Subject: Self-loading tracked mini dumper

Hello,

We hire out small site machines to landscapers and renovation crews. They move sand, soil and gravel through houses and gates into back gardens, mostly by shovel and wheelbarrow. We want a tracked mini dumper that one person can load, drive and empty. It needs its own loading shovel and a place for the operator to ride. We expect to take 400 a year.

It has to pass doorways with 900 mm clear width, with room to steer. Parked without its operator it must fit a hoist floor 1.8 m long. Unladen it should weigh no more than 450 kg, because it travels on light trailers and crosses finished paving.

It should carry at least 450 kg, and at least 200 litres heaped. The shovel must pick material up from ground level, 70 kg at a time, and put it in the hopper without hand work. When tipped, the hopper should empty by itself. Nobody wants to climb in with a spade.

The operator may weigh 100 kg. We want at least 4 km/h on the flat. It must climb and descend 12 degree slopes, full or empty, with the operator aboard, and pass over 75 mm kerbs and rubble between its tracks. When the operator lets go of the controls, it must stop.

It works outdoors all day, in rain, mud and blowing sand, often where there is no mains power. Hire customers are not gentle, and our own fitters do the servicing in an ordinary workshop.

Please send us a design with a check against these points, including any that you can't meet.

Regards,
Hire fleet manager

The designer's answer:

**1. What the doorway and the load fix**

A 900 mm doorway with 50 mm each side for steering leaves 800 mm for the machine. I design for 500 kg (4,900 N) in the hopper, 80 kg in the shovel and 1,200 N on the platform, so each stated load has a margin. All up that is about 1,100 kg. A 12 degree climb then takes 1,100 x 9.81 x sin 12° = 2.2 kN, before rolling resistance.

**2. Which way it tips, and what carries the shovel**

The operator rides at the rear, so the hopper tips forward about a hinge at the front, 385 mm above the ground. The engine sits at the rear to balance shovel and load.

The shovel arms could pivot on the chassis or on the hopper. On the chassis they fail. The hopper's rear rim swings on a 1,120 mm radius and ends about 1.5 m above the ground over the hinge, where the raised shovel stands. So arms and shovel cylinders ride on the hopper and tip with it.

The width is used up in this order: hopper 670 mm outside, arms beside it, and arm bolts that end at 800 mm.

**3. A shovel without a wrist**

A shovel that pivots on its arms would need more cylinders and another valve spool. Instead it is fixed to the arms and has a chute at its back. The arms swing 103 degrees. At the top the chute falls 56 degrees into the hopper.

Two 40 mm bore cylinders push on a 68.4 mm crank below the arm pivot. At 160 bar each gives 1,257 mm² x 16 MPa = 20.1 kN. With the lip at the ground their lever is 60 mm, so the pair gives 2.4 kNm. The load needs at most 785 N x 1.05 m = 0.8 kNm, plus the shovel's own weight. The 20 mm pins are in double shear at 20,100 / (2 x 314) = 32 MPa. Bending governs: across the cylinder's 62 mm base tube it is about 10,050 N x 22 mm / 785 mm³ = 280 MPa, against 750 MPa yield for quenched and tempered 42CrMo4.

**4. Hopper and tipping cylinder**

The hopper is 3 mm S235 with a rim of 20 mm square tube. Its side area of 0.367 m² times 0.664 m gives 244 litres to the rim. Two 8 mm S355 ribs carry it from the hinge to a rest bar.

One 40 mm cylinder tips it through 55 degrees. With the hopper down its lever is 226 mm: 20.1 kN x 0.226 m = 4.5 kNm, against 4,900 N x 0.43 m = 2.1 kNm for the load. A load-holding valve keeps the hopper where it is stopped. For work beneath it, a hinged prop catches a pin on one rib.

**5. Driving the tracks with oil**

A gearbox with steering clutches would still need a pump for the shovel and hopper. Oil does everything: a petrol engine, since there is often no mains power, a tandem pump, two double valves and one orbital motor for each track.

- Each pump section gives 2.6 cm³ x 3,600 rpm = 9.4 L/min. A 160 cm³ motor then turns at 58 rpm. Twelve teeth at 60 mm pitch make this 2.5 km/h.
- A selector puts both sections through the two motors in series for 5.0 km/h, at half the pull.
- Motors of 80 cm³ would reach that speed without a selector, but leave about 3 kN for everything. The climb takes 2.2 kN of that, so little is left to turn or dig. The slow range gives about 6 kN.
- At the relief setting the pump takes 5.2 cm³ x 16 MPa / 2π = 13.2 Nm, or about 15 Nm with its losses. The engine gives 6,700 W / 377 rad/s = 17.8 Nm.

Springs centre the spools when the levers are released, and the trapped oil brakes the machine.

**6. Tracks that survive stones**

Each 180 mm track runs on six rollers in three pairs, one each side of a 50 mm box beam, with sealed bearings against sand. The front idler sits in a sliding fork. The fork's spring is caged at 4.9 kN and gives way up to 20 mm when a stone gets in. Beams and cross tubes lie 85 mm above the ground.

**7. Chassis, tank and control tower**

Two 8 mm side plates, 310 mm apart, are the backbone. They also close the ends of the oil tank, which holds 22 litres below the hopper. A folded deck carries the control tower. An 8 mm bulkhead ties the side plates together and rises through the deck to the tower's sides, so the tower doesn't stand on 4 mm sheet alone.

**8. A platform that folds**

Unfolded, the machine is about 1.87 m long, too long for the hoist. The platform therefore hinges up through 84 degrees, and a sprung plunger locks it in both places.

**How the pieces are made, at 400 a year**

- Most plate and sheet parts: laser cut, folded where needed, MIG welded in fixtures and powder coated. No press tools. This asks for few thicknesses, seams that a torch can reach and holes clear of the bends.
- Pivot holes: reamed in line after welding. Shims take up the widths.
- Track frames and rims: sawn from square tube.
- Rollers and idlers: cast in ductile iron, with turned bearing seats. Sprockets: cast in 42CrMo4, broached and hardened.
- Pivot pins: 42CrMo4, quenched and tempered, induction hardened, ground and zinc plated.
- Bought: engine, pump, coupling, motors, valves, cylinders, tracks, bearings, filters, hoses and fasteners.

**Order of assembly**

1. Weld the chassis, ream the hinge, leak test the tank and coat.
2. Fit the tank's lid, filter and filler, then the prop.
3. Fit idlers, springs, motors, sprockets and rollers. Lever on the tracks with the idlers run back, then tension them.
4. Fit valves, levers and panels while the tower is open from behind.
5. Join pump and engine, and slide them in from the rear.
6. Pin the tipping cylinder to the chassis.
7. Bolt the shovel to its arms and pin these and their cylinders to the hopper. Lower the hopper on, fit the hinge pin and pin the tipping cylinder to the hopper.
8. Fit the platform, connect the hoses, fill, bleed and set the relief valves.

**Check against the brief**

- 900 mm doorway: met, 800 mm over the arm bolts.
- 1.8 m parked: met, about 1.6 m with platform folded and shovel raised.
- 450 kg unladen: estimated at 360 to 390 kg dry, without the longer tracks, the brakes and the motors' counterbalance valves. Oil adds up to 22 x 0.87 = 19 kg, and fuel a little more; to be weighed filled, with all three fitted.
- 450 kg load: designed for 500 kg; to be load tested.
- 200 litres heaped: met as drawn, 244 litres to the rim and about 5 less where sand slopes back from the nose. Open for the flatter nose that emptying calls for.
- 70 kg from the ground: the cylinders lift it by the sums in section 3, and the lip reaches the ground with 7 mm of stroke left. Level with its end walls the shovel holds about 34 litres, or 54 kg of sand at 1.6 kg per litre, so 70 kg takes a heaped shovel. That is 70 / 1.6 = 44 litres, and the 10 above level stand 34 mm high on average over its opening of about 0.45 x 0.65 m; to be tested.
- Hopper empties itself: missed. The floor falls 55 degrees, but the nose rises at 41 and so falls only 14. Material that rests at 35 degrees leaves about 20 litres, to be shaken or raked out. The nose must rise at less than 55 - 35 = 20 degrees; the volume this costs has to be worked out, and damp soil, which rests steeper, has to be tried.
- 100 kg operator: the platform is sized for 1,200 N; to be load tested.
- 4 km/h: 5.0 km/h without leakage, an estimated 4.4 with it; to be tested.
- 12 degree slopes: the pull is enough in the slow range, about 6 kN against 2.2 kN plus rolling resistance. A controlled descent isn't shown: the motors can outrun the pump, and the model has no counterbalance valves for them. These must be sized and added before release. Riding is missed in one case. Empty, with the shovel raised, the machine rears at an estimated 15 degrees with an 80 kg rider, and below 8 with 1,200 N on the platform. The operator walks on such climbs. The tracks' ground contact must reach further back; how far has to be worked out for 1,200 N on 12 degrees, and turning will take more pull, to be checked against the 6 kN of the slow range.
- 75 mm kerbs and rubble: clearance met, 85 mm between the tracks. Climbing a kerb with the platform down is to be tested.
- Rain, mud and sand: to be tested. The roller and idler bearings are sealed. All-day work is open: there is no oil cooler, so the oil's heat balance has to be worked out first, and a cooler added if the oil gets too hot.
- Servicing in an ordinary workshop: to be tried. With the hopper propped, the tank's lid, filter and filler come out upward, once the hoses over the lid's corner are pushed aside.
- Stops on release: to be tested on the flat, missed on a slope. There is no parking brake, so on a slope it creeps and must be chocked. Each track motor needs a spring-applied brake, released by oil pressure only while its lever is moved, never by the trapped oil; the pair must hold 1,100 kg on 12 degrees.

Other trade-offs:

- If a full load sticks at full tip, the machine is an estimated 1.5 degrees from going over. Tip on level ground. The ground contact must reach further forward too; how far has to be worked out for a stuck load on rough ground.
- At full stroke the shovel cylinder's rod clears the arm's boss by only 6 mm, so the cylinders are ordered to length within 1.5 mm.
- The flat track covers hang on two bolts each and may drum at top speed; if so, each gets a third bolt, in the middle roller's tapped axle.

**To do next**

The model that follows is still without these changes.

1. Add the longer tracks, the brakes and the motors' counterbalance valves, and find room for the last two at the motors. All three hold up release.
2. Redraw the hopper's nose, clear of the shovel's swing. This holds up the series, but not a trial machine.

design.py (build123d, millimetres) builds the pieces and their assembly, and ends with product, the parts list, where each made piece names the folder of its shop programs. Its other words: bodies: what moves as one, the first standing still; joins: how the copies of a body hold; joints: a tree, each at 0 in the pose drawn; stops: copies that meet at the end of a range; loops: pins that close a linkage; couples: gears, screws, belts and cables; springs: their two ends; cables: drawn only; order: each copy with the way it comes from, and how far; show: about six seconds of the product at work; digs: goes into the ground; carries: the load of its use; yearly: how many are made in a year; spec: the ratings, loads, sizes and flows of such a product. Part 1 of 3:

FILE: design.py
"""Self-loading tracked mini dumper, 500 kg. x runs rearward from the hopper hinge, z up from the ground, -y is the left side.
Plates that stand upright are sketched in side view (x, z), centred on their own thickness."""
import math
from math import acos, atan2, cos, degrees, dist, radians, sin, tan

from build123d import *

SIDES = (-1, 1)
LEFT, RIGHT, ABOVE, BELOW, FRONT, REAR = (0, -1, 0), (0, 1, 0), (0, 0, 1), (0, 0, -1), (-1, 0, 0), (1, 0, 0)
UP = (Align.CENTER, Align.CENTER, Align.MIN)
DOWN = (Align.CENTER, Align.CENTER, Align.MAX)


def polar(start, length, angle):
    return start[0] + length * cos(radians(angle)), start[1] + length * sin(radians(angle))


def heading(a, b):
    return degrees(atan2(b[1] - a[1], b[0] - a[0]))


def swung(point, pivot, angle):
    return polar(pivot, dist(point, pivot), heading(pivot, point) + angle)


def opposite(side, a, b):
    """The angle of a triangle that lies opposite that side."""
    return degrees(acos((a * a + b * b - side * side) / (2 * a * b)))


def x_at(a, b, z):
    return a[0] + (b[0] - a[0]) * (z - a[1]) / (b[1] - a[1])


def xyz(point, y=0):
    return point[0], y, point[1]


# Pivots and fasteners
PIN, PIN_PLAY, PIN_HEAD, PIN_HEAD_H, PIN_END = 20, 0.1, 28, 5, 5
CENTRE = 3  # depth of the 60 degree centre in a pin's end
CLIP_GROOVE, CLIP_SLOT, CLIP_T = 19, 1.3, 1.2  # DIN 471 20 x 1.2
BUSH_D, BUSH_L, BUSH_HOLE, BUSH_SEAT = 23.05, 25, 23, 27  # wrapped bush 20 x 23 x 25, sold oversize for an H7 seat
SHIM, END_PLAY = 2, 0.3  # DIN 988 20 x 28 on every pin, picked thinner or doubled to suit the weldments
CLEAR = {5: 5.5, 6: 6.6, 8: 9, 10: 11, 12: 13.5, 16: 17.5}
CLOSE_HOLE = 13  # ISO 273 fine, for M12 bolts in shear
PITCH = {5: 0.8, 6: 1, 8: 1.25, 10: 1.5, 12: 1.75, 16: 2}
PLATE, SHEET, BEND_R = 8, 3, 3
HEAVY, HEAVY_R = 6, 8  # folded brackets

# Running gear
TRACK_Y, TRACK_W, LINKS, CARCASS, CORD, TREAD = 262, 180, 38, 18, 12.5, 12
IDLER, IDLER_R, SPROCKET, SPROCKET_R, TEETH = (122, 160), 76, (935, 133), 103, 12
ROLLER_X, ROLLER_Z, ROLLER_R, ROLLER_W, ROLLER_IN = (232, 472, 712), 110, 80, 30, 35
WHEELS = [(*SPROCKET, SPROCKET_R), (*IDLER, IDLER_R), (ROLLER_X[0], ROLLER_Z, ROLLER_R)]
BEARING_D, BEARING_W, BEARING_SEAT, SEAT_LIP = 47, 20.6, 46.98, 41  # bearing 3204
BORE_GROOVE, BORE_SLOT = 49.5, 1.85  # DIN 472 47 x 1.75
JOURNAL, IDLER_JOURNAL, AXLE_D, AXLE_SHOULDER, AXLE_IN = 19.99, 19.97, 25, 38, 64
AXLE_OUT, AXLE_TAP = TRACK_W / 2 + 5, 16  # the cover stands outside the track's edge
IDLER_HUB, SPROCKET_HUB = 16, 21  # half widths
WASHER_T, SPACER_D, SPACER_BORE, AXLE_HOLE = 4, 28, PIN + 0.2, AXLE_D + 0.2
BOX, BOX_WALL, BOX_R = 50, 4, 6  # frame section
BEAM_X, BEAM_MITRE, CROSS_X, REAR_X = (210, 800), 32, (352, 592), 845
BEAM_IN = TRACK_Y - BOX / 2
MOTOR_PLATE, PRONG_L, PRONG_W, PRONG_PLAY = 12, 60, 15, 0.4  # the motor plate forks over the track beam's end
MOTOR_Y = BEAM_IN + BOX_WALL - MOTOR_PLATE
MOTOR_PILOT, MOTOR_BOLTS, MOTOR_FLANGE, SHAFT, KEY_W, KEY_DEEP = 82.55, 106.4, 16, 25, 8, 3.3  # SAE A flange, DIN 6885 key
TENSION_X, TENSION_SCREW, THIN_NUT = (264, 372), 380, 8
RECOIL, SLACK = 20, 28  # the idler's way back against its spring, and with the screw run in to fit the track
FORK_BAR, FORK_R, FORK_X, FORK_T = 41, 2, (204, 397), PLATE
SPRING_D, SPRING_WIRE, SPRING_COILS, SPRING_FITTED, SPRING_FREE = 65, 13, 11, 220, 246  # caged at 4.9 kN, which holds 2.6 kN of pull in reverse
SPRING_Z = IDLER[1] + 9  # clear of the track beam
SEAT_T, SLEEVE_D, SLEEVE_BORE, CAP_T, CAP_H = 12, 35, 22, 40, 68
SEAT_X, SLEEVE_L = FORK_X[1] + SLACK + 2 * THIN_NUT, SPRING_FITTED - RECOIL
CAP_X = SEAT_X + SEAT_T + SPRING_FITTED
NUT_X = (FORK_X[1], SEAT_X - THIN_NUT, CAP_X + CAP_T, CAP_X + CAP_T + THIN_NUT)  # the last two, locked together, are the screw's head
SCREW_END = NUT_X[-1] + THIN_NUT + 4
FORK_TAP = FORK_X[1] + TENSION_SCREW - SCREW_END + SLACK + 4
COVER_SLOTS = [238 + 58 * k for k in range(3)] + [484 + 78 * k for k in range(4)]

# Chassis
HINGE, HINGE_TUBE, CHEEK_D, CHEEK_BOSS, NOSE_T = (0, 385), 35, 40, 15, 4
FRAME_IN, FRAME_LOW, FRAME_TOP, FRAME_FRONT, TAIL_TOP = 155, ROLLER_Z + BOX / 2, 358, 28, 213
FRAME_OUT = FRAME_IN + PLATE
FRONT_MEMBER, REST_X = (FRAME_FRONT + BOX / 2, FRAME_LOW + BOX / 2), 725
FRONT_BOLTS, FRONT_WALL, FRONT_R = 138, 6, 9
TANK_X, TANK_TOP, TANK_WALL = (400, 872), 300, 4  # 22 litres to the brim
FILLER, TANK_PORT, TANK_SOCKET, PORT_THREAD = (815, -112), 24, 16, 14
DRAIN, DRAIN_D, DRAIN_SOCKET = (720, 0), 12, 12
FILTER, FILTER_TURN, FILTER_BOWL, FILTER_BOLTS, FILTER_FLANGE = (792, 90), 25, 60, 88, 10
SUCTION_Z, SUCTION_D, SUCTION_SOCKET, SUCTION_HOSE = 178, 42, 12, 19  # low in the rear wall; 1.1 m/s in the hose
BAFFLE_X, BAFFLE_Y, BAFFLE_TOP = 600, 35, 285  # the return oil goes round its front end
LID, HATCH, LID_LAP, GASKET_T, GASKET_FITTED = (575, 20), (160, 150), 25, 2, 1.7  # the tank's cleaning cover
DECK_X, DECK_Y, DECK_T, DECK_H, DECK_BRIDGE = (874, 1131), 280, 4, 50, 18
DECK_TOP = FRAME_TOP + DECK_T
BULKHEAD_X, BULKHEAD_LOW, BULKHEAD_TOP, BULKHEAD_PLAY = 1055, 200, 450, 0.4
SADDLE_Y, SADDLE_Z, SADDLE_R = 110, 265, 50  # its opening for the pump
LOCK_VALVE, LOCK_BOLTS = (355, 328), 32

# Hopper
HOPPER_IN, FLOOR, RIM, RIM_WALL, RIM_R = 332, 422, 20, 2, 3
HOPPER_OUT = HOPPER_IN + SHEET
NOSE_ANGLE, NOSE_FOOT, HOPPER_REAR = 41, (114, FLOOR), 790
NOSE = polar(NOSE_FOOT, 297, 180 - NOSE_ANGLE)
KNEE = polar(NOSE, 194, 90 - NOSE_ANGLE)
RIM_ANGLE, RIM_L, BACK_ANGLE, BACK_KNEE = 16.5, 940, 68, 708
CREST = polar(KNEE, RIM_L, RIM_ANGLE)
BACK_TOP = polar(KNEE, RIM_L - RIM, RIM_ANGLE)
BACK_X = BACK_TOP[0] - (BACK_TOP[1] - BACK_KNEE) / tan(radians(BACK_ANGLE))
RIB_Y, SPINE_W, SPINE_H, SPINE_X = 118, 100, 50, (-40, 490)
TIP, RAM_BASE, RAM_TOP, RAM_STROKE = 55, (115, 190), (440, 354), 205  # with the hopper down, 7 mm of stroke are left
RAM_CLOSED = dist(RAM_BASE, swung(RAM_TOP, HINGE, TIP)) - RAM_STROKE
RAM_LUG_Y = SPINE_W / 2 - 1.5 * PLATE  # against the spine's legs
RAM_EYE = 2 * RAM_LUG_Y - PLATE - 2
BEARER_T, BEARER_H, SPINE_HOLE = 12, 38, 35.3  # a 1 25/64 inch drill
PROP, PROP_T, PROP_PIN, PROP_PIN_L, PROP_SLOT = (312, 328), 10, (348, 401), 48, PIN + 2  # the service prop, inside the right side plate
PROP_CATCH = swung(PROP_PIN, HINGE, TIP)
PROP_L = round(dist(PROP, PROP_CATCH)) - PROP_SLOT  # the hopper sinks 5 degrees into its fork
PROP_UP = heading(PROP, PROP_CATCH) + degrees((PROP_SLOT - PIN) / 2 / dist(PROP, PROP_CATCH))

# Shovel and arms
PIVOT, LIFT_BASE, CRANK, LIFT_CLOSED, LIFT_STROKE = (367, 372), (706, 367), 68.4, 293, 105  # the stroke ends with the rod 6 clear of the arm's boss
LIFT_RESERVE = 7  # stroke left with the lip on the ground
ROD_EYE = polar(PIVOT, CRANK, 225)
LIFT = [opposite(length, CRANK, dist(PIVOT, LIFT_BASE)) - opposite(dist(ROD_EYE, LIFT_BASE), CRANK, dist(PIVOT, LIFT_BASE)) for length in (LIFT_CLOSED, LIFT_CLOSED + LIFT_STROKE)]
ARM_Y, LOWER_T, UPPER_T, ARM_ANGLE, ARM_W = 372, 12, 10, 123, 90
ARM_BOLTS = [polar((332, 667), along, ARM_ANGLE) for along in (0, 75)]
ARM_FRONT, FOOT_R, PIVOT_R = -24, 26, 26
BRACKET_OUT, BOSS_D, BOSS_L, LIFT_Y, FORK_GAP, FORK_TOP = 382, 32, 62, 344, 32, 398
LUG_Y = LIFT_Y - BOSS_L / 2 - 1 - PLATE / 2
COLLAR_D, COLLAR_L = 35, 8  # welded under the heads of the shovel's pins
SHOVEL_T, TAPER, FLARE = 4, 8.5, 10
SHELL = [(94, 1043), (-96, 1224), (-106, 1336), (-105, 1456)]
HEEL_Y = 318
LIP_L, LIP_T, LIP_ANGLE, LIP_BEVEL, LIP_LAND = 33, 6, 119, 30, 1.5
LIP_TIP, CREASE, PAD_Z = polar(SHELL[-1], LIP_L, LIP_ANGLE), (-73, 1491), (1149, 1291)

# Tower and controls
HOOP_Y, HOOP_D, HOOP_R = 230, 20, 50
HOOP = [(890, DECK_TOP), (890, 710), (975, 1018), (1211, 1018), (1211, 710), (1097, DECK_TOP - 10)]
PANEL_IN, PANEL_FOLD, CONSOLE_TOP = 232, 979, 1012
CONSOLE_REAR, BACK_LOW, TOWER_W = 1178, 725, 2 * HOOP_Y - HOOP_D  # the tower's back
UNDER_CONSOLE = CONSOLE_TOP - SHEET
CONSOLE = [(CONSOLE_REAR, CONSOLE_TOP), (x_at(*HOOP[1:3], CONSOLE_TOP), CONSOLE_TOP), *[(x - SHEET / 2, z) for x, z in HOOP[1::-1]]]
PANEL_BOLTS = [(912, 514), (1080, 542), (962, 680)]
VENTS = [(990, 862, 158), (984, 813, 164), (974, 764, 169), (959, 657, 181), (952, 602, 187)]
THROTTLE, THROTTLE_R, THROTTLE_SWING = (1126, 717), 50, (17, 160)
THROTTLE_STEM, BALL_IN = 45, 12  # knobs and grips are screwed home onto their rods' ends, with medium thread lock
THROTTLE_SCREWS = [(-28, 13), (28, 9), (-42, -16), (2, -9)]  # from its pivot
LEVER_PIVOT, LEVER_LEAN, LEVER_SWING, VALVE_Y, SPOOLS = (1060, 995), 10.5, 12, 86, 42
LEVER_Y = [side * VALVE_Y + k * SPOOLS / 2 for side in SIDES for k in SIDES]
LEVER_D, LEVER_L, SOCKET_L, SOCKET_D, LEVER_IN, GRIP_IN, VALVE_BOLTS = 8, 170, 48, 13, 14, 15, (-25, 32)
SELECTOR, SELECTOR_Y, SELECTOR_LEAN, SELECTOR_L, SELECTOR_BOLTS = (1084, 985), -206, 32, 65, [(-22, 38), (22, 38)]
SWITCH, SWITCH_Y, SWITCH_LEAN, SWITCH_BOLTS = (1070, 997), 155, 40, [(-10, 22), (14, 22)]
RAIL_D, RAIL_R, RAIL_L, RAIL_Y, RAIL_FRONT, POST_X, POST_Y = 16, 35, 186, 138, (1012, 1206), 1091, 14
STAY_T, STAY_H = 2 * POST_Y - RAIL_D, 45  # between the posts, under the console
GUIDE_D, GUIDE_W, GUIDE_H, GUIDE_R, REST_GUIDE, FLOOR_GUIDES = 8, 66, 24, 12, -51, (200, 400)

# Engine, on its flange and crankshaft centre
ENGINE_X, ENGINE_Y, SHAFT_H, ENGINE_LEAN = 1125, 50, 133, 23
ENGINE_FEET, ENGINE_FOOT = [(x, y) for x in (31, 134) for y in (-106, 89.5)], 16
MOUNT_X, MOUNT_W, MOUNT_RIB_H, MOUNT_RIBS = sum(x for x, _ in ENGINE_FEET) / 4, 170, 65, 150  # the engine plate, with a rib beside each row of bolts
CRANK_END, CRANK_KEY, PUMP_PILOT = 63, 42, 25.4
ENGINE_BOLTS, BELL_L, BELL_FLANGE, PUMP_L, PUMP_BOLTS = 127, 95, 10, 150, (52, 72)
PUMP_W, PUMP_H, COUPLING_Z = 82, 68, (20, BELL_L - 8)

# Platform, drawn along its own floor from its hinge
STEP, STEP_TILT, STEP_FOLD, STEP_Y, STEP_DROP, STEP_L, STEP_RIM, HEEL_L = (1422, 190), 6, 84, FRAME_OUT + 2.5, 41, 322, 29, 50
LATCH_R, LATCH_D, LATCH_PITCH, LATCH_PIN, LATCH_TRAVEL, LATCH_THREAD = 27, 16, 1.5, 10, 8, 26  # an index plunger in the right ear


def outline(*points):
    """A closed figure; a point's third number rounds that corner."""
    with BuildSketch() as figure:
        with BuildLine():
            FilletPolyline([p[:2] for p in points], radius=[p[2] if p[2:] else 0 for p in points], close=True)
        make_face()
    return figure.sketch


def holes(d, *points):
    with Locations(*points):
        Circle(d / 2, mode=Mode.SUBTRACT)


def centre_hole():
    Cone(CENTRE * tan(radians(30)), 0, CENTRE, align=UP, mode=Mode.SUBTRACT)


def tangents(wheels):
    return [heading(a, b) - degrees(acos((a[2] - b[2]) / dist(a[:2], b[:2]))) for a, b in zip(wheels, wheels[1:] + wheels[:1])]


def belt(wheels, grow=0):
    """The line drawn taut round circles (x, y, r), anticlockwise."""
    normals = tangents(wheels)
    with BuildLine() as line:
        for k, (a, b) in enumerate(zip(wheels, wheels[1:] + wheels[:1])):
            ThreePointArc([polar(a, a[2] + grow, normals[k - 1] + (normals[k] - normals[k - 1]) % 360 * share) for share in (0, 0.5, 1)])
            Line(polar(a, a[2] + grow, normals[k]), polar(b, b[2] + grow, normals[k]))
    return Wire(line.edges())


def folded(plane, points, t, r, width, trim=None):
    """Sheet folded along a section, with its metal left of the points; trim bounds the blank, whose edges stay square."""
    turns = [sin(radians(heading(b, c) - heading(a, b))) for a, b, c in zip(points, points[1:], points[2:])]
    with BuildLine(plane.offset(-width / 2)) as section:
        FilletPolyline(points, radius=[r + t * (turn > 0) for turn in turns])
    line, panels = Wire(section.edges()), []
    way = 1 if (line @ 0 - plane.offset(-width / 2).from_local_coords(points[0])).length < 0.01 else -1
    for edge in section.edges():
        face = Face.extrude(edge, plane.z_dir * width)
        left = plane.z_dir.cross(line % line.param_at_point(edge @ 0.5)) * way
        panels += [Solid.thicken(f, t, left) for f in (face.intersect(trim).faces() if trim else [face])]
    return Part() + panels


def box_tube(length, size=BOX, wall=BOX_WALL, r=BOX_R):
    """Square tube along z, centred."""
    with BuildPart() as tube:
        with BuildSketch(Plane.XY.offset(-length / 2)):
            RectangleRounded(size, size, r)
            RectangleRounded(size - 2 * wall, size - 2 * wall, r - wall, mode=Mode.SUBTRACT)
        extrude(amount=length)
    return tube.part


def ring(outer, inner, length):
    with BuildPart() as sleeve:
        with BuildSketch():
            Circle(outer / 2)
            Circle(inner / 2, mode=Mode.SUBTRACT)
        extrude(amount=length)
    return sleeve.part


def turned(*profile):
    """A body of revolution about z, from (radius, z) points."""
    with BuildPart() as body:
        with BuildSketch(Plane.XZ):
            add(outline(*profile))
        revolve(axis=Axis.Z)
    return body.part


def bent(points, r, d, wall=0):
    """Round tube or rod along a path with bends of one radius."""
    with BuildPart() as tube:
        with BuildLine() as path:
            FilletPolyline(points, radius=r)
        with BuildSketch(Plane(points[0], z_dir=Vector(points[1]) - Vector(points[0]))):
            Circle(d / 2)
            if wall:
                Circle(d / 2 - wall, mode=Mode.SUBTRACT)
        sweep(path=path.line)
    return tube.part


def handed(part, side):
    return part if side < 0 else mirror(part, Plane.XZ)


# ---------------------------------------------------------------- chassis
def make_side_plate():
    nose, x, z = 40, *STEP
    with BuildPart() as plate:
        with BuildSketch(Plane.XZ):
            add(outline((FRAME_FRONT, FRAME_LOW, 4), (x, FRAME_LOW), (x, z), (x + STEP_DROP - 2, z), (x + STEP_DROP, z + 8), (x + STEP_DROP, TAIL_TOP), (1173, TAIL_TOP, 20),
                        (1065, FRAME_TOP), (290, FRAME_TOP, 10), (290, 250, 20), (242, 250, 20), polar(HINGE, nose, 53), polar(HINGE, nose, 202), (FRAME_FRONT, 211)))
            add(outline(STEP, polar(STEP, 50, STEP_TILT - 90), (x + 5, FRAME_LOW), (x, FRAME_LOW)))  # the platform's heel bears here
            with Locations(HINGE):
                Circle(nose)
            with Locations(STEP):
                Circle(STEP_DROP - 2)
            with Locations((x, TAIL_TOP)):
                Rectangle(2 * STEP_DROP, STEP_DROP, align=(Align.CENTER, Align.MIN), mode=Mode.SUBTRACT)
            with Locations((SPROCKET[0], FRAME_LOW)):
                RectangleRounded(104, 140, 30, mode=Mode.SUBTRACT)  # room for the track motor
            holes(PIN, HINGE)
            holes(32, (51, 300))  # lashing eye
            holes(CLEAR[12], STEP, PROP)
            holes(LATCH_PIN + 4, polar(STEP, LATCH_R, 180 + STEP_TILT))  # unfolded, the heel bears and the latch stays free
            holes(LATCH_PIN + 2, polar(STEP, LATCH_R, 180 + STEP_TILT + STEP_FOLD))  # folded
            holes(6, *lock_bolts())
        extrude(amount=PLATE / 2, both=True)
    return plate.part


def lock_bolts():
    return [(LOCK_VALVE[0] + k * LOCK_BOLTS / 2, LOCK_VALVE[1] - 12) for k in SIDES]


def make_cheek_boss():
    return ring(CHEEK_D, PIN, CHEEK_BOSS)


def make_nose_plate():
    return folded(Plane.XZ, [(50, 341), (-29, 341), (FRAME_FRONT + 2, 214)], NOSE_T, 20, 2 * FRAME_IN)


def make_front_cover():
    with BuildPart() as cover:
        add(folded(Plane.XZ, [(FRAME_FRONT - SHEET, 211), (FRAME_FRONT - SHEET, FRAME_LOW - SHEET), (FRAME_FRONT + BOX, FRAME_LOW - SHEET)], SHEET, BEND_R, 2 * FRAME_OUT))
        with Locations(*[(FRONT_MEMBER[0], side * FRONT_BOLTS, FRAME_LOW) for side in SIDES]):
            Hole(CLEAR[6] / 2, 20)
        with BuildSketch(Plane.YZ):
            with Locations(*[(side * 118, 204) for side in SIDES]):
                Circle(2.5)
        extrude(amount=BOX, mode=Mode.SUBTRACT)
    return cover.part


def make_front_member():
    with BuildPart() as member:
        add(box_tube(2 * FRAME_IN, BOX, FRONT_WALL, FRONT_R))
        with BuildSketch(Plane.XZ):
            with Locations(*[(0, side * FRONT_BOLTS) for side in SIDES]):
                Circle(3)
        extrude(amount=BOX, mode=Mode.SUBTRACT)  # M6 in the lower wall
    return member.part


def make_rest_bar():
    return box_tube(2 * FRAME_IN)


def make_cross_member():
    return box_tube(2 * BEAM_IN)


def make_rear_member():
    return box_tube(2 * MOTOR_Y)


def make_track_beam():
    with BuildPart() as beam:
        with Locations(Location((BEAM_X[1] / 2, 0, 0), (0, 90, 0))):
            add(box_tube(BEAM_X[1]))
        split(bisect_by=Plane((BEAM_X[0], 0, 0), z_dir=xyz(polar((0, 0), 1, -BEAM_MITRE))))
        with BuildSketch(Plane.XZ):
            with Locations(*[(x, 0) for x in ROLLER_X]):
                Circle(AXLE_HOLE / 2)
        extrude(amount=BOX, both=True, mode=Mode.SUBTRACT)
    return beam.part


def make_roller_axle():
    with BuildPart() as axle:
        with Locations((0, 0, -AXLE_IN)):
            Cylinder(JOURNAL / 2, AXLE_IN + AXLE_OUT, align=UP)
        chamfer(axle.edges().filter_by(GeomType.CIRCLE), 1)
        Cylinder(AXLE_D / 2, 2 * AXLE_SHOULDER)
        with Locations(*[(0, 0, side * (AXLE_SHOULDER + BEARING_W + CLIP_SLOT / 2) - CLIP_SLOT / 2) for side in SIDES]):
            add(ring(PIN + 1, CLIP_GROOVE, CLIP_SLOT), mode=Mode.SUBTRACT)
        with Locations((0, 0, AXLE_OUT)):
            Hole(4, AXLE_TAP)  # M8 for the track cover
            Hole(3.4, AXLE_TAP + 5)
    return axle.part


def motor_bolts():
    return [(SPROCKET[0], SPROCKET[1] + k * MOTOR_BOLTS / 2) for k in SIDES]

def make_motor_plate():
    """Butts on the track beam's inner wall; its prongs are welded along the beam's corners."""
    r = 10
    with BuildPart() as plate:
        with BuildSketch(Plane.XZ):
            add(Face(belt([(*SPROCKET, 72), *[(BEAM_X[1] - PRONG_L + r, ROLLER_Z - k * (BOX / 2 + PRONG_W - r), r) for k in SIDES]])))
            with Locations((BEAM_X[1], ROLLER_Z)):
                Rectangle(2 * PRONG_L, BOX + PRONG_PLAY, align=(Align.MAX, Align.CENTER), mode=Mode.SUBTRACT)
            holes(MOTOR_PILOT + 0.45, SPROCKET)
            holes(CLOSE_HOLE, *motor_bolts())
        extrude(amount=MOTOR_PLATE / 2, both=True)
    return plate.part


def make_tension_tube():
    return box_tube(TENSION_X[1] - TENSION_X[0])


def make_tension_cap():
    """Stands on the track beam; the tension screw slides through it."""
    with BuildPart() as cap:
        Box(CAP_T, BOX, CAP_H, align=UP)
        with Locations(Location((0, 0, SPRING_Z - FRAME_LOW), (0, 90, 0))):
            Hole(CLEAR[16] / 2)
    return cap.part

def make_ram_lug():
    x = FRAME_FRONT + BOX
    with BuildPart() as lug:
        with BuildSketch(Plane.XZ):
            add(outline((x, FRAME_LOW), (RAM_BASE[0] + 26, FRAME_LOW + 20, 20), (RAM_BASE[0] + 26, RAM_BASE[1] + 26, 24), (x, RAM_BASE[1] + 26)))
            holes(PIN, RAM_BASE)
        extrude(amount=PLATE / 2, both=True)
    return lug.part


def make_tank_tub():
    (x0, x1), top = TANK_X, TANK_TOP - HEAVY
    with BuildPart() as tub:
        add(folded(Plane.XZ, [(x0, top), (x0, FRAME_LOW), (x1, FRAME_LOW), (x1, top)], TANK_WALL, 5, 2 * FRAME_IN))
        with Locations((*DRAIN, FRAME_LOW)):
            Hole(DRAIN_D / 2 + 1, 10)
        with Locations(Location((x1, 0, SUCTION_Z), (0, 90, 0))):
            Hole(SUCTION_D / 2 + 1, 10)
    return tub.part


def make_tank_baffle():
    rear, low = TANK_X[1] - TANK_WALL, FRAME_LOW + TANK_WALL
    with BuildPart() as baffle:
        with BuildSketch(Plane.XZ):
            add(outline((BAFFLE_X, low), (rear - 10, low), (rear, low + 10), (rear, BAFFLE_TOP), (BAFFLE_X, BAFFLE_TOP, 10)))
        extrude(amount=TANK_WALL / 2, both=True)
    return baffle.part


LID_SIZE = [side + 2 * LID_LAP for side in HATCH]
LID_BOLTS = [(a * (HATCH[0] + LID_LAP) / 2, b * (HATCH[1] + LID_LAP) / 2) for a in (-1, 0, 1) for b in (-1, 0, 1) if a or b]
TANK_BOLTS = [(LID[0] + x, LID[1] + y) for x, y in LID_BOLTS] + [polar(FILTER, k * FILTER_BOLTS / 2, 90 + FILTER_TURN) for k in SIDES]


def make_tank_top():
    with BuildPart() as top:
        with BuildSketch():
            with Locations((sum(TANK_X) / 2, 0)):
                Rectangle(TANK_X[1] - TANK_X[0], 2 * FRAME_IN)
            with Locations(LID):
                RectangleRounded(*HATCH, LID_LAP, mode=Mode.SUBTRACT)
            holes(TANK_PORT + 2, FILLER)
            holes(FILTER_BOWL + 2, FILTER)
            holes(6, *TANK_BOLTS)  # M6
        extrude(amount=-HEAVY)
    return top.part


def make_tank_lid(t=TANK_WALL):
    with BuildPart() as lid:
        with BuildSketch():
            RectangleRounded(*LID_SIZE, LID_LAP / 2)
            holes(CLEAR[6], *LID_BOLTS)
        extrude(amount=t)
    return lid.part


def make_tank_gasket():
    with BuildPart() as gasket:
        add(make_tank_lid(GASKET_T))
        with BuildSketch():
            RectangleRounded(*HATCH, LID_LAP)
        extrude(amount=GASKET_T, mode=Mode.SUBTRACT)
    return gasket.part


def make_prop():
    """Lies on the tank. Swung up past upright, it leans by its long horn on the pin of the tipped hopper."""
    r, low, bar, end = PROP_SLOT / 2, TANK_TOP - PROP[1], 18, PROP_L + PROP_SLOT + 7
    with BuildPart() as prop:
        with BuildSketch(Plane.XZ):
            add(outline((0, -bar), (PROP_L - 60, -bar), (PROP_L - 20, low), (end, low, 8), (end, -r, 2), (PROP_L, -r), (PROP_L, r), (PROP_L + 6, r, 2), (PROP_L + 6, 2 * r, 6),
                        (PROP_L - 20, 2 * r), (PROP_L - 60, bar), (0, bar)))
            Circle(bar)
            holes(PROP_SLOT, (PROP_L, 0))
            holes(CLEAR[12], (0, 0))
        extrude(amount=PROP_T / 2, both=True)
    return prop.part


def make_engine_plate():
    with BuildPart() as plate:
        with BuildSketch():
            with Locations((MOUNT_X, -ENGINE_Y)):
                Rectangle(MOUNT_W, 2 * FRAME_IN)
            holes(CLEAR[10], *ENGINE_FEET)
        extrude(amount=-PLATE)
    return plate.part


def make_engine_rib():
    with BuildPart() as rib:
        Box(PLATE, 2 * FRAME_IN, MOUNT_RIB_H, align=DOWN)
    return rib.part


def make_bulkhead():
    """Ties the side plates together under the pump, and rises through the deck to carry the tower's sides."""
    wall = PANEL_IN - SHEET
    half = [(FRAME_IN, BULKHEAD_LOW), (FRAME_IN, DECK_TOP), (wall, DECK_TOP), (wall, BULKHEAD_TOP), (wall - 20, BULKHEAD_TOP, 10), (SADDLE_Y, DECK_TOP + 15, 30), (SADDLE_Y, SADDLE_Z, SADDLE_R)]
    with BuildPart() as bulkhead:
        with BuildSketch(Plane.YZ):
            add(outline(*half, *[(-y, *rest) for y, *rest in half[::-1]]))
        extrude(amount=PLATE / 2, both=True)
    return bulkhead.part


def tray(length, half, height, t, r):
    """A pan on z = 0 from x = 0, open there, with flanges at its sides and far end; its corners are relieved."""
    with BuildPart() as pan:
        Box(length, 2 * half, t, align=(Align.MIN, Align.CENTER, Align.MIN))
        with Locations(*[(length, side * half, 0) for side in SIDES]):
            Box(2 * length, 2 * (r + t), 3 * t, mode=Mode.SUBTRACT)
        with Locations((length, 0, 0)):
            Box(2 * (r + t + 1), 2 * half, 3 * t, mode=Mode.SUBTRACT)
        with Locations((length / 2 - (r + t + 1) / 2, 0, 0)):
            add(folded(Plane.YZ, [(-half, height), (-half, 0), (half, 0), (half, height)], t, r, length - r - t - 1))
        add(folded(Plane.XZ, [(length / 2, 0), (length, 0), (length, height)], t, r, 2 * (half - r - t - 1)))
    return pan.part


def make_deck():
    """Drawn on its back, from its rear edge forward."""
    length = DECK_X[1] - DECK_X[0]
    with BuildPart() as deck:
        add(tray(length, DECK_Y, DECK_H, DECK_T, 5))
        with Locations((length, 0, 0)):
            Box(24, 2 * FRAME_OUT + 2, 3 * DECK_H, mode=Mode.SUBTRACT)  # the side plates and hoses pass here
        with BuildSketch():
            RectangleRounded(length + DECK_BRIDGE, 2 * FRAME_IN + PLATE, 4, align=(Align.MIN, Align.CENTER))  # joins the halves in front of the pump
        extrude(amount=DECK_T)
        with BuildSketch():
            RectangleRounded(2 * length, 280, 20)  # round the pump
            with Locations((DECK_X[1] - BULKHEAD_X, 0)):
                Rectangle(PLATE + BULKHEAD_PLAY, 2 * FRAME_IN + BULKHEAD_PLAY)  # locates the bulkhead
            with Locations(*[(DECK_X[1] - x_at(*HOOP[-2:], DECK_TOP - 4), side * HOOP_Y) for side in SIDES]):
                SlotOverall(HOOP_D + 9, HOOP_D + 0.6)
        extrude(amount=DECK_T, mode=Mode.SUBTRACT)
    return deck.part


def make_track_cover():
    with BuildPart() as cover:
        with BuildSketch(Plane.XZ):
            add(Face(belt([(935, 138, 70), (88, 158, 50), (228, 55, 10), (715, 54, 10)])))
            for x in COVER_SLOTS:
                add(outline((x - 5.5, 182), (x + 30.5, 71), (x + 41.5, 71), (x + 5.5, 182)), mode=Mode.SUBTRACT)
            holes(CLEAR[8], *[(x, ROLLER_Z) for x in ROLLER_X[::2]])
        extrude(amount=SHEET / 2, both=True)
    return cover.part


# ---------------------------------------------------------------- running gear
def bearing_bore(floor, mouth):
    """From its mouth inward: lead-in, circlip groove, seat and lip, as (radius, z)."""
    r, clip = BEARING_SEAT / 2, floor + BEARING_W
    return [(r + 1, mouth), (r, mouth - 1), (r, clip + BORE_SLOT), (BORE_GROOVE / 2, clip + BORE_SLOT), (BORE_GROOVE / 2, clip), (r, clip), (r, floor), (SEAT_LIP / 2, floor)]


def make_roller():
    r, w = ROLLER_R, ROLLER_W
    return turned((SEAT_LIP / 2, 0), (r + 0.4, 0), (r - 0.4, w, 2), (r - 6.5, w, 2), (r - 7.5, 9, 4), (31.5, 10, 4), (30.5, w, 2), *bearing_bore(AXLE_SHOULDER - ROLLER_IN, w))


def make_idler():
    r, hub = IDLER_R, IDLER_HUB
    face = [(r - 0.4, 12, 2), (r - 8, 12, 2), (r - 9, 6, 3), (33, 7, 3), (32, hub, 2)]
    return turned((SEAT_LIP / 2, -hub), *[(a, -z, c) for a, z, c in face[::-1]], (r, 0), *face, *bearing_bore(-BEARING_W / 2, hub))


def make_sprocket():
    r, hub = SPROCKET_R, SPROCKET_HUB
    face = [(r - 0.4, 10, 2), (r - 10, 10, 2), (r - 11, 7.5, 2), (27, 9, 4), (26, hub, 2)]
    with BuildPart() as sprocket:
        add(turned((SHAFT / 2, -hub), *[(a, -z, c) for a, z, c in face[::-1]], (r, 0), *face, (SHAFT / 2, hub)))
        with BuildSketch():
            with PolarLocations(r, TEETH):
                add(outline((-6, -14), (16, -5, 4), (16, 5, 4), (-6, 14)))
        extrude(amount=10, both=True, taper=2)
        Box(SHAFT / 2 + KEY_DEEP, KEY_W, 2 * hub, align=(Align.MIN, Align.CENTER, Align.CENTER), mode=Mode.SUBTRACT)
    return sprocket.part


def make_sprocket_washer():
    return ring(40, CLEAR[8], WASHER_T)


def make_fork_bar():
    with BuildPart() as bar:
        with BuildSketch():
            RectangleRounded(FORK_BAR, FORK_BAR, FORK_R)
        extrude(amount=FORK_X[1] - FORK_X[0])
        with Locations((IDLER[1] - SPRING_Z, 0, FORK_X[1] - FORK_X[0])):
            Hole(8, FORK_TAP)  # M16
            Hole(7, FORK_TAP + 6)
    return bar.part


def make_fork_plate():
    end = TENSION_X[0] - SLACK - IDLER[0]
    with BuildPart() as plate:
        with BuildSketch(Plane.XZ):
            add(outline((-24, -24, 22), (40, -24), (75, -16), (end, -16), (end, 25, 4), (-24, 25, 22)))
            holes(PIN, (0, 0))
        extrude(amount=FORK_T / 2, both=True)
    return plate.part


SPACER_L = (FORK_BAR - BEARING_W) / 2 - 0.1


def make_idler_spacer():
    return ring(SPACER_D, SPACER_BORE, SPACER_L)


def make_tension_spring():
    return ring(SPRING_D, SPRING_D - 2 * SPRING_WIRE, SPRING_FITTED)


def make_spring_seat():
    """Screwed along the tension screw (M16) until the spring is caged against the cap."""
    return ring(SPRING_D, 16, SEAT_T)


def make_spring_sleeve():
    """Guides the spring, and stops the fork before the coils meet."""
    return ring(SLEEVE_D, SLEEVE_BORE, SLEEVE_L)


# ---------------------------------------------------------------- pins: the grip reaches from the head to the clip
PIVOT_GRIP = COLLAR_L + BRACKET_OUT - LUG_Y + PLATE / 2 + SHIM + END_PLAY
ROD_GRIP = COLLAR_L + LOWER_T + FORK_GAP + HEAVY + SHIM + END_PLAY
RAM_GRIP = 2 * RAM_LUG_Y + PLATE + SHIM + END_PLAY
IDLER_GRIP = FORK_BAR + 2 * FORK_T + SHIM + END_PLAY
HINGE_CLIP, HINGE_END, HINGE_HOLE = FRAME_OUT + SHIM + 2.5, 9, 4.5


def headed_pin(grip, d):
    with BuildPart() as pin:
        Cylinder(PIN_HEAD / 2, PIN_HEAD_H, align=UP)
        Cylinder(d / 2, grip + PIN_END, align=DOWN)
        chamfer([pin.faces().sort_by(Axis.Z)[k].edge() for k in (0, -1)], 1)
        with Locations((0, 0, -grip - CLIP_SLOT)):
            add(ring(PIN + 1, CLIP_GROOVE, CLIP_SLOT), mode=Mode.SUBTRACT)
        with Locations((0, 0, -grip - PIN_END)):
            centre_hole()
    return pin.part


def make_pivot_pin():
    return headed_pin(PIVOT_GRIP, PIN - PIN_PLAY)


def make_rod_pin():
    return headed_pin(ROD_GRIP, PIN - PIN_PLAY)


def make_ram_pin():
    return headed_pin(RAM_GRIP, PIN - PIN_PLAY)


def make_idler_axle():
    return headed_pin(IDLER_GRIP, IDLER_JOURNAL)


def make_hinge_pin():
    with BuildPart() as pin:
        Cylinder((PIN - PIN_PLAY) / 2, 2 * (HINGE_CLIP + HINGE_END))
        chamfer(pin.edges().filter_by(GeomType.CIRCLE), 1)
        with Locations(*[Location((0, 0, side * HINGE_CLIP), (90, 0, 0)) for side in SIDES]):
            Cylinder(HINGE_HOLE / 2, 2 * PIN, mode=Mode.SUBTRACT)
    return pin.part


# ---------------------------------------------------------------- hopper
def make_hopper_shell():
    return folded(Plane.XZ, [NOSE, NOSE_FOOT, (BACK_X, FLOOR), (BACK_X, BACK_KNEE), BACK_TOP], SHEET, BEND_R, 2 * HOPPER_IN)


def make_hopper_side():
    with BuildPart() as side:
        with BuildSketch(Plane.XZ):
            add(outline(NOSE, (*NOSE_FOOT, 6), (HOPPER_REAR, FLOOR), (HOPPER_REAR, BACK_KNEE), polar(CREST, RIM + 8, RIM_ANGLE - 90), CREST, KNEE))
        extrude(amount=SHEET / 2, both=True)
    return side.part


RIM_MITRE = (90 - NOSE_ANGLE - RIM_ANGLE) / 2
NOSE_RIM_L = dist(NOSE, KNEE) + RIM


def rim_tube(length, mitre):
    """Along z from its mitre, whose long point lies at z = 0 on the +x face."""
    with BuildPart() as rim:
        with Locations((0, 0, length / 2)):
            add(box_tube(length, RIM, RIM_WALL, RIM_R))
        split(bisect_by=Plane((RIM / 2, 0, 0), z_dir=xyz(polar((0, 0), 1, 90 - mitre))))
    return rim.part


def make_nose_rim():
    return rim_tube(NOSE_RIM_L, RIM_MITRE)


def make_side_rim():
    return rim_tube(RIM_L, RIM_MITRE)


def make_front_rim():
    return box_tube(2 * HOPPER_OUT, RIM, RIM_WALL, RIM_R)


def make_rear_rim():
    return box_tube(2 * HOPPER_IN, RIM, RIM_WALL, RIM_R)


def make_hopper_rib():
    r, foot = 37, REST_X - BOX / 2
    with BuildPart() as rib:
        with BuildSketch(Plane.XZ):
            add(outline(polar(NOSE, RIM + 1, -NOSE_ANGLE), (-r, 490, 250), (-r, HINGE[1] - r, r - 1), (171, 362), (343, 380), (foot - 30, 385, 20), (foot, FRAME_TOP, 5),
                        (foot + BOX, FRAME_TOP, 5), (foot + BOX + 10, FLOOR), NOSE_FOOT))
            holes(HINGE_TUBE + 0.4, HINGE)
        extrude(amount=PLATE / 2, both=True)
    return rib.part


HINGE_HALF, HINGE_BORE = FRAME_IN - CHEEK_BOSS - SHIM - END_PLAY, 22


def make_hinge_tube():
    with BuildPart() as tube:
        with Locations((0, 0, -HINGE_HALF)):
            add(ring(HINGE_TUBE, HINGE_BORE, 2 * HINGE_HALF))
        with Locations(*[(0, 0, side * HINGE_HALF) for side in SIDES]):
            Cylinder(BUSH_HOLE / 2, 2 * BUSH_SEAT, mode=Mode.SUBTRACT)
    return tube.part


def make_spine():
    """Drawn on its back."""
    with BuildPart() as spine:
        with BuildSketch(Plane.YZ.offset(SPINE_X[0])):
            Rectangle(SPINE_W, SPINE_H, align=(Align.CENTER, Align.MIN))
            with Locations((0, PLATE)):
                Rectangle(SPINE_W - 2 * PLATE, SPINE_H, align=(Align.CENTER, Align.MIN), mode=Mode.SUBTRACT)
        extrude(amount=SPINE_X[1] - SPINE_X[0])
        with Locations(Location((0, 0, FLOOR - HINGE[1]), (90, 0, 0))):
            Cylinder(SPINE_HOLE / 2, SPINE_W, mode=Mode.SUBTRACT)
    return spine.part


def make_bearer():
    """Passes the ram's lift from the spine's end to the ribs."""
    with BuildPart() as bearer:
        Box(BEARER_T, 2 * RIB_Y - PLATE, BEARER_H, align=(Align.MIN, Align.CENTER, Align.MAX))
    return bearer.part


def make_prop_pin():
    with BuildPart() as pin:
        Cylinder(PIN / 2, PROP_PIN_L, align=UP)
    return pin.part


def make_spine_lug():
    top = FLOOR - PLATE - RAM_TOP[1]
    with BuildPart() as lug:
        with BuildSketch(Plane.XZ):
            add(outline((-45, top), (-20, -25, 22), (20, -25, 22), (45, top)))
            holes(PIN, (0, 0))
        extrude(amount=PLATE / 2, both=True)
    return lug.part


def make_bracket(side):
    (x0, z0), (x1, z1), front, fold = PIVOT, LIFT_BASE, 380, 392
    with BuildPart() as bracket:
        with Locations(((front + HOPPER_REAR) / 2, 0, 0)):
            add(folded(Plane.YZ, [(-HOPPER_OUT - HEAVY, 485), (-HOPPER_OUT - HEAVY, 430), (-BRACKET_OUT, 402), (-BRACKET_OUT, fold - 4)], HEAVY, HEAVY_R, HOPPER_REAR - front))
        with BuildSketch(Plane.XZ.offset(BRACKET_OUT)):
            add(outline((330, fold, 4), (330, 360, 20), (x0 - 4, 334, 24), (425, 368, 20), (660, 368, 12), (x1 - 10, 330, 22), (HOPPER_REAR, 380, 8), (HOPPER_REAR, fold)))
            holes(PIN, PIVOT, LIFT_BASE)
        extrude(amount=-HEAVY)
    return handed(bracket.part, side)


def make_left_bracket():
    return make_bracket(-1)


def make_right_bracket():
    return make_bracket(1)


def make_collar():
    return ring(COLLAR_D, PIN, COLLAR_L)


def make_inner_cheek():
    """Takes the shovel cylinder's thrust from pin to pin."""
    (x0, z0), (x1, z1), ear, waist = PIVOT, LIFT_BASE, 24, 382
    with BuildPart() as cheek:
        with BuildSketch(Plane.XZ):
            add(outline((x0 - ear, FLOOR), (x0 - ear, z0 - ear, 22), (x0 + ear, z0 - ear, 22), (x0 + 2 * ear, waist, 20),
                        (x1 - 32, waist, 10), (x1 - ear, z1 - ear, 22), (x1 + ear, z1 - ear, 22), (x1 + 2 * ear, FLOOR)))
            holes(PIN, PIVOT, LIFT_BASE)
        extrude(amount=PLATE / 2, both=True)
    return cheek.part


# ---------------------------------------------------------------- arms and shovel
def on_arm(along, across):
    return polar(polar(ARM_BOLTS[0], along, ARM_ANGLE), across, ARM_ANGLE - 90)


def make_lower_arm():
    with BuildPart() as arm:
        with BuildSketch(Plane.XZ):
            add(outline(polar(ROD_EYE, FOOT_R, 180), polar(ROD_EYE, FOOT_R, 315), polar(PIVOT, PIVOT_R, 315), (358, 394), (378, 512, 100), (376, 672, 40),
                        (*on_arm(105, 40), 10), (*on_arm(105, -42), 10), (290, 652, 40), (296, 513, 100), (280, 427, 60)))
            with Locations(ROD_EYE):
                Circle(FOOT_R)
            with Locations(PIVOT):
                Circle(PIVOT_R)
            holes(BOSS_D + 0.4, PIVOT)
            holes(PIN, ROD_EYE)
            holes(CLOSE_HOLE, *ARM_BOLTS)
        extrude(amount=LOWER_T / 2, both=True)
    return arm.part


def make_arm_boss():
    return ring(BOSS_D, BUSH_HOLE, BOSS_L)

def make_arm_fork(side):
    x0, x1, arm, low = ROD_EYE[0] - FOOT_R, 342, ARM_Y - LOWER_T, PIVOT[1] + 2
    y = -arm + FORK_GAP + HEAVY
    with BuildPart() as fork:
        with Locations(((x0 + x1) / 2, 0, 0)):
            add(folded(Plane.YZ, [(y, low - 10), (y, FORK_TOP), (-arm, FORK_TOP)], HEAVY, HEAVY_R, x1 - x0))
        with BuildSketch(Plane.XZ.offset(-y)):
            add(outline((x0, low), polar(ROD_EYE, FOOT_R, 180), polar(ROD_EYE, FOOT_R, 315), (PIVOT[0] + 4, PIVOT[1] - 22), (PIVOT[0] + 4, low)))
            with Locations(ROD_EYE):
                Circle(FOOT_R)
            holes(BOSS_D + 0.4, PIVOT)
            holes(PIN, ROD_EYE)
        extrude(amount=HEAVY)
    return handed(fork.part, side)


def make_left_fork():
    return make_arm_fork(-1)


def make_right_fork():
    return make_arm_fork(1)


def make_upper_arm():
    def top(across):
        start = on_arm(0, across)
        return ARM_FRONT, start[1] + (ARM_FRONT - start[0]) * tan(radians(ARM_ANGLE))

    with BuildPart() as arm:
        with BuildSketch(Plane.XZ):
            add(outline((*on_arm(-26, -ARM_W / 2), 15), (*on_arm(-26, ARM_W / 2), 15), (*top(ARM_W / 2), 2), top(-ARM_W / 2)))
            holes(CLOSE_HOLE, *ARM_BOLTS)
        extrude(amount=UPPER_T / 2, both=True)
    return arm.part

def end_y(z):
    """The shovel narrows toward its chute: half its inside width at this height."""
    return HEEL_Y + (z - SHELL[1][1]) * tan(radians(TAPER))


def make_shovel_shell():
    with BuildPart() as trim:
        with BuildSketch(Plane.YZ):
            add(outline(*[(side * end_y(z), z) for side, z in ((-1, 1000), (1, 1000), (1, 1500), (-1, 1500))]))
        extrude(amount=200, both=True)
    return folded(Plane.XZ, SHELL[::-1], SHOVEL_T, 5, 2 * ARM_Y, trim.part)


def make_shovel_end(side):
    top, tip = (Vector(xyz(p, -end_y(p[1]))) for p in (CREASE, SHELL[0]))
    outward = Vector(0, -cos(radians(TAPER)), -sin(radians(TAPER)))
    along = (top - tip).normalized()
    with BuildPart() as trim:
        with BuildSketch(Plane.XZ):
            add(outline(*SHELL[::-1], (104, 1051), (62, 1263), (38, 1406), (-40, 1497), LIP_TIP))
        extrude(amount=2 * ARM_Y)
    crease = Plane((top + tip) / 2, x_dir=along.cross(outward), z_dir=-along)
    return handed(folded(crease, [(-300, 0), (0, 0), polar((0, 0), 150, FLARE)], SHOVEL_T, 5, 700, trim.part), side)


def make_left_shovel_end():
    return make_shovel_end(-1)


def make_right_shovel_end():
    return make_shovel_end(1)


def lip_blank():
    root, tip = end_y(SHELL[-1][1]), end_y(LIP_TIP[1])
    with BuildPart() as blank:
        with BuildSketch():
            add(outline((0, -root), (LIP_L, -tip), (LIP_L, tip), (0, root)))
        extrude(amount=LIP_T)
    return blank.part


def make_shovel_lip():
    with BuildPart() as lip:
        add(lip_blank())
        split(bisect_by=Plane((LIP_L, 0, LIP_LAND), z_dir=xyz(polar((0, 0), 1, 90 - LIP_BEVEL))), keep=Keep.BOTTOM)
    return lip.part


def make_shovel_pad():
    with BuildPart() as pad:
        with BuildSketch(Plane.YZ):
            add(outline(*[(end_y(z) + SHOVEL_T / cos(radians(TAPER)), z) for z in PAD_Z], *[(ARM_Y, z) for z in PAD_Z[::-1]]))
        extrude(amount=PLATE / 2, both=True)
    return pad.part


# ---------------------------------------------------------------- tower and controls
RAIL_PATH = [(0, 0.25, 0), (0, RAIL_Y, 0), (RAIL_L, RAIL_Y, 0), (RAIL_L, -RAIL_Y, 0), (0, -RAIL_Y, 0), (0, -0.25, 0)]
POST_PATH = [xyz(p) for p in ((POST_X, UNDER_CONSOLE - STAY_H), (POST_X, RAIL_FRONT[1] - (POST_X - RAIL_FRONT[0]) * tan(radians(LEVER_LEAN))), polar(RAIL_FRONT, RAIL_D / 2, -LEVER_LEAN))]
HOOP_PATH, TUBE_WALL = [xyz(p) for p in HOOP], 2
GUIDE_PATH = [(0, side * GUIDE_W / 2, z) for side, z in ((-1, 0), (-1, GUIDE_H), (1, GUIDE_H), (1, 0))]


def make_tower_hoop():
    return bent(HOOP_PATH, HOOP_R, HOOP_D, TUBE_WALL)


def make_hand_rail():
    return bent(RAIL_PATH, RAIL_R, RAIL_D)


def make_rail_post():
    return bent(POST_PATH, RAIL_R, RAIL_D)


def make_post_stay():
    def on_console(z):
        return x_at(*CONSOLE[1:3], z) + SHEET / sin(radians(heading(CONSOLE[2], CONSOLE[1]))), z

    top, low, rear = UNDER_CONSOLE, UNDER_CONSOLE - STAY_H, CONSOLE_REAR - 4
    with BuildPart() as stay:
        with BuildSketch(Plane.XZ):
            add(outline(on_console(low), (POST_X + 20, low), (rear, top - 20), (rear, top), (on_console(top)[0] + 8, top), on_console(top - 8)))
        extrude(amount=STAY_T / 2, both=True)
    return stay.part


def make_hose_guide():
    return bent(GUIDE_PATH, GUIDE_R, GUIDE_D)


def inside_hoop(z, gap):
    """On the hoop's slanted rear leg, so far inside its middle."""
    return x_at(*HOOP[-2:], z) - gap / sin(radians(heading(HOOP[-1], HOOP[-2]))), z


def make_tower_side():
    front = HOOP[0][0] + HOOP_D / 2
    with BuildPart() as side:
        with BuildSketch(Plane.XZ):
            add(outline((front, DECK_TOP), inside_hoop(DECK_TOP, HOOP_D / 2), inside_hoop(565, HOOP_D / 2), (930, 530, 10), (930, 668, 10), (976, 668, 5), (976, 700, 5), (front, 700)))
            add(outline((929, 467), (1063, 467), (1082, 528), (929, 503)), mode=Mode.SUBTRACT)
            holes(CLEAR[6], *PANEL_BOLTS)
        extrude(amount=SHEET / 2, both=True)
    return side.part


def make_tower_panel(side):
    gap = HOOP_D / 2 + 1
    front, rear, top = HOOP[0][0] + gap, HOOP[3][0] - gap, HOOP[3][1] - gap - 5
    with BuildPart() as trim:
        with BuildSketch(Plane.XZ):
            add(outline((front, 497), inside_hoop(540, gap), (rear, HOOP[4][1], HOOP_R - gap), (rear, PANEL_FOLD - 14), (rear - 4, PANEL_FOLD + 4), (rear - 24, top), (1000, top), (x_at(*HOOP[1:3], PANEL_FOLD) + gap + 1, PANEL_FOLD + 4), (front, HOOP[1][1] - 2)))
        extrude(amount=2 * HOOP_Y)
    with BuildPart() as panel:
        add(folded(Plane.YZ, [(-PANEL_IN, 400), (-PANEL_IN, PANEL_FOLD), polar((-PANEL_IN, PANEL_FOLD), 60, 60)], SHEET, BEND_R, 2 * STEP[0], trim.part))
        with BuildSketch(Plane.XZ.offset(PANEL_IN)):
            for x, z, length in VENTS:
                with Locations(polar((x, z), length / 2, 10.5)):
                    SlotCenterToCenter(length, 14, rotation=10.5)
            with Locations(*PANEL_BOLTS):
                Circle(CLEAR[6] / 2)
            if side < 0:  # the throttle's quadrant
                SlotArc(Edge.make_circle(THROTTLE_R, Plane((*THROTTLE, 0)), THROTTLE_SWING[0] + 2.3, THROTTLE_SWING[1] - 2.3), 10)
                SlotArc(Edge.make_circle(30, Plane((*THROTTLE, 0)), 45, 128), 8)
                with Locations(THROTTLE):
                    with Locations(*THROTTLE_SCREWS):
                        Circle(CLEAR[5] / 2)
        extrude(amount=SHEET, mode=Mode.SUBTRACT)
    return handed(panel.part, side)


def make_left_panel():
    return make_tower_panel(-1)


def make_right_panel():
    return make_tower_panel(1)


def console_bolts():
    """(x, y) of the M8 bolts of the valves and the selector, and of the switch's M5 bolts."""
    return ([(LEVER_PIVOT[0] + x, side * VALVE_Y) for side in SIDES for x in VALVE_BOLTS] + [(SELECTOR[0] + x, SELECTOR_Y + y) for x, y in SELECTOR_BOLTS],
            [(SWITCH[0] + x, SWITCH_Y + y) for x, y in SWITCH_BOLTS])


def make_console():
    with BuildPart() as console:
        add(folded(Plane.XZ, CONSOLE, SHEET, BEND_R, TOWER_W))
        with BuildSketch(Plane.XY.offset(CONSOLE_TOP)):
            with Locations(*[(LEVER_PIVOT[0] + 3, y) for y in LEVER_Y]):
                SlotOverall(32, 16)
            with Locations((SELECTOR[0], SELECTOR_Y)):
                SlotOverall(60, 16)
            with Locations((SWITCH[0] + 4, SWITCH_Y)):
                SlotOverall(44, 14)
            with Locations(*[(POST_X, side * POST_Y) for side in SIDES]):
                Circle(RAIL_D / 2 + 0.2)
            for d, points in zip((8, 5), console_bolts()):
                with Locations(*points):
                    Circle(CLEAR[d] / 2)
        extrude(amount=-SHEET, mode=Mode.SUBTRACT)
        with BuildSketch(Plane.YZ.offset(CONSOLE[-1][0])):
            with Locations((ENGINE_Y, TAIL_TOP + SHAFT_H)):
                RectangleRounded(PUMP_W + 20, PUMP_H + 20, 15)  # the pump's end passes here
        extrude(amount=SHEET, mode=Mode.SUBTRACT)
    return console.part


def make_tower_back():
    x = HOOP[3][0] + SHEET / 2
    return folded(Plane.XZ, [(x, BACK_LOW), (x, UNDER_CONSOLE - x + CONSOLE_REAR), (CONSOLE_REAR, UNDER_CONSOLE)], SHEET, BEND_R, TOWER_W)


def lever_rod(length):
    with BuildPart() as rod:
        Cylinder(LEVER_D / 2, length, align=UP)  # M8 at both ends
        chamfer(rod.edges().filter_by(GeomType.CIRCLE), 0.5)
    return rod.part


def make_lever():
    return lever_rod(LEVER_L)


def make_selector_lever():
    return lever_rod(SELECTOR_L)


# ---------------------------------------------------------------- platform
def make_platform_tray():
    return tray(STEP_L - HEEL_L, STEP_Y, STEP_RIM, SHEET, BEND_R)


def make_platform_heel():
    with BuildPart() as heel:
        Box(HEEL_L, 2 * STEP_Y, HEAVY, align=(Align.MIN, Align.CENTER, Align.MAX))
    return heel.part


def make_platform_ear():
    low = -STEP_DROP - HEAVY
    with BuildPart() as ear:
        with BuildSketch(Plane.XZ):
            add(outline((-45, low, 4), (115, low), (115, -16), (58, 20, 10), (-45, 24, 6)))
            holes(CLEAR[12], (0, 0))
            holes(LATCH_D, (-LATCH_R, 0))  # M16 x 1.5
        extrude(amount=HEAVY / 2, both=True)
    return ear.part


# ---------------------------------------------------------------- bought: fasteners and bearings
def hexagon(flats, height):
    with BuildPart() as prism:
        with BuildSketch():
            RegularPolygon(flats / 2, 6, major_radius=False)
        extrude(amount=height)
    return prism.part


def make_bolt(d, length):
    """DIN 6921 flange bolts to M10, ISO 4017 above."""
    flats, head, flange = {5: (8, 5.4, 11.8), 6: (10, 6.6, 14.2), 8: (13, 8.1, 18), 10: (15, 9.2, 22.3), 12: (18, 7.5, 0)}[d]
    with BuildPart() as bolt:
        add(hexagon(flats, head))
        Cylinder(d / 2, length, align=DOWN)
        if flange:
            Cylinder(flange / 2, 1.2, align=UP)
    return bolt.part


def make_tension_screw():
    with BuildPart() as rod:
        Cylinder(8, TENSION_SCREW, align=DOWN)  # M16 threaded rod
    return rod.part


def make_nut(d, flats, height, collar=0):
    with BuildPart() as nut:
        add(hexagon(flats, height))
        if collar:
            Cylinder(0.47 * flats, height + collar, align=UP)
        Hole(d / 2)
    return nut.part


EXTERNAL_CIRCLIP_T = 1.2  # ring thickness
EXTERNAL_CIRCLIP_LUG = 4  # height of the lugs, across the ring
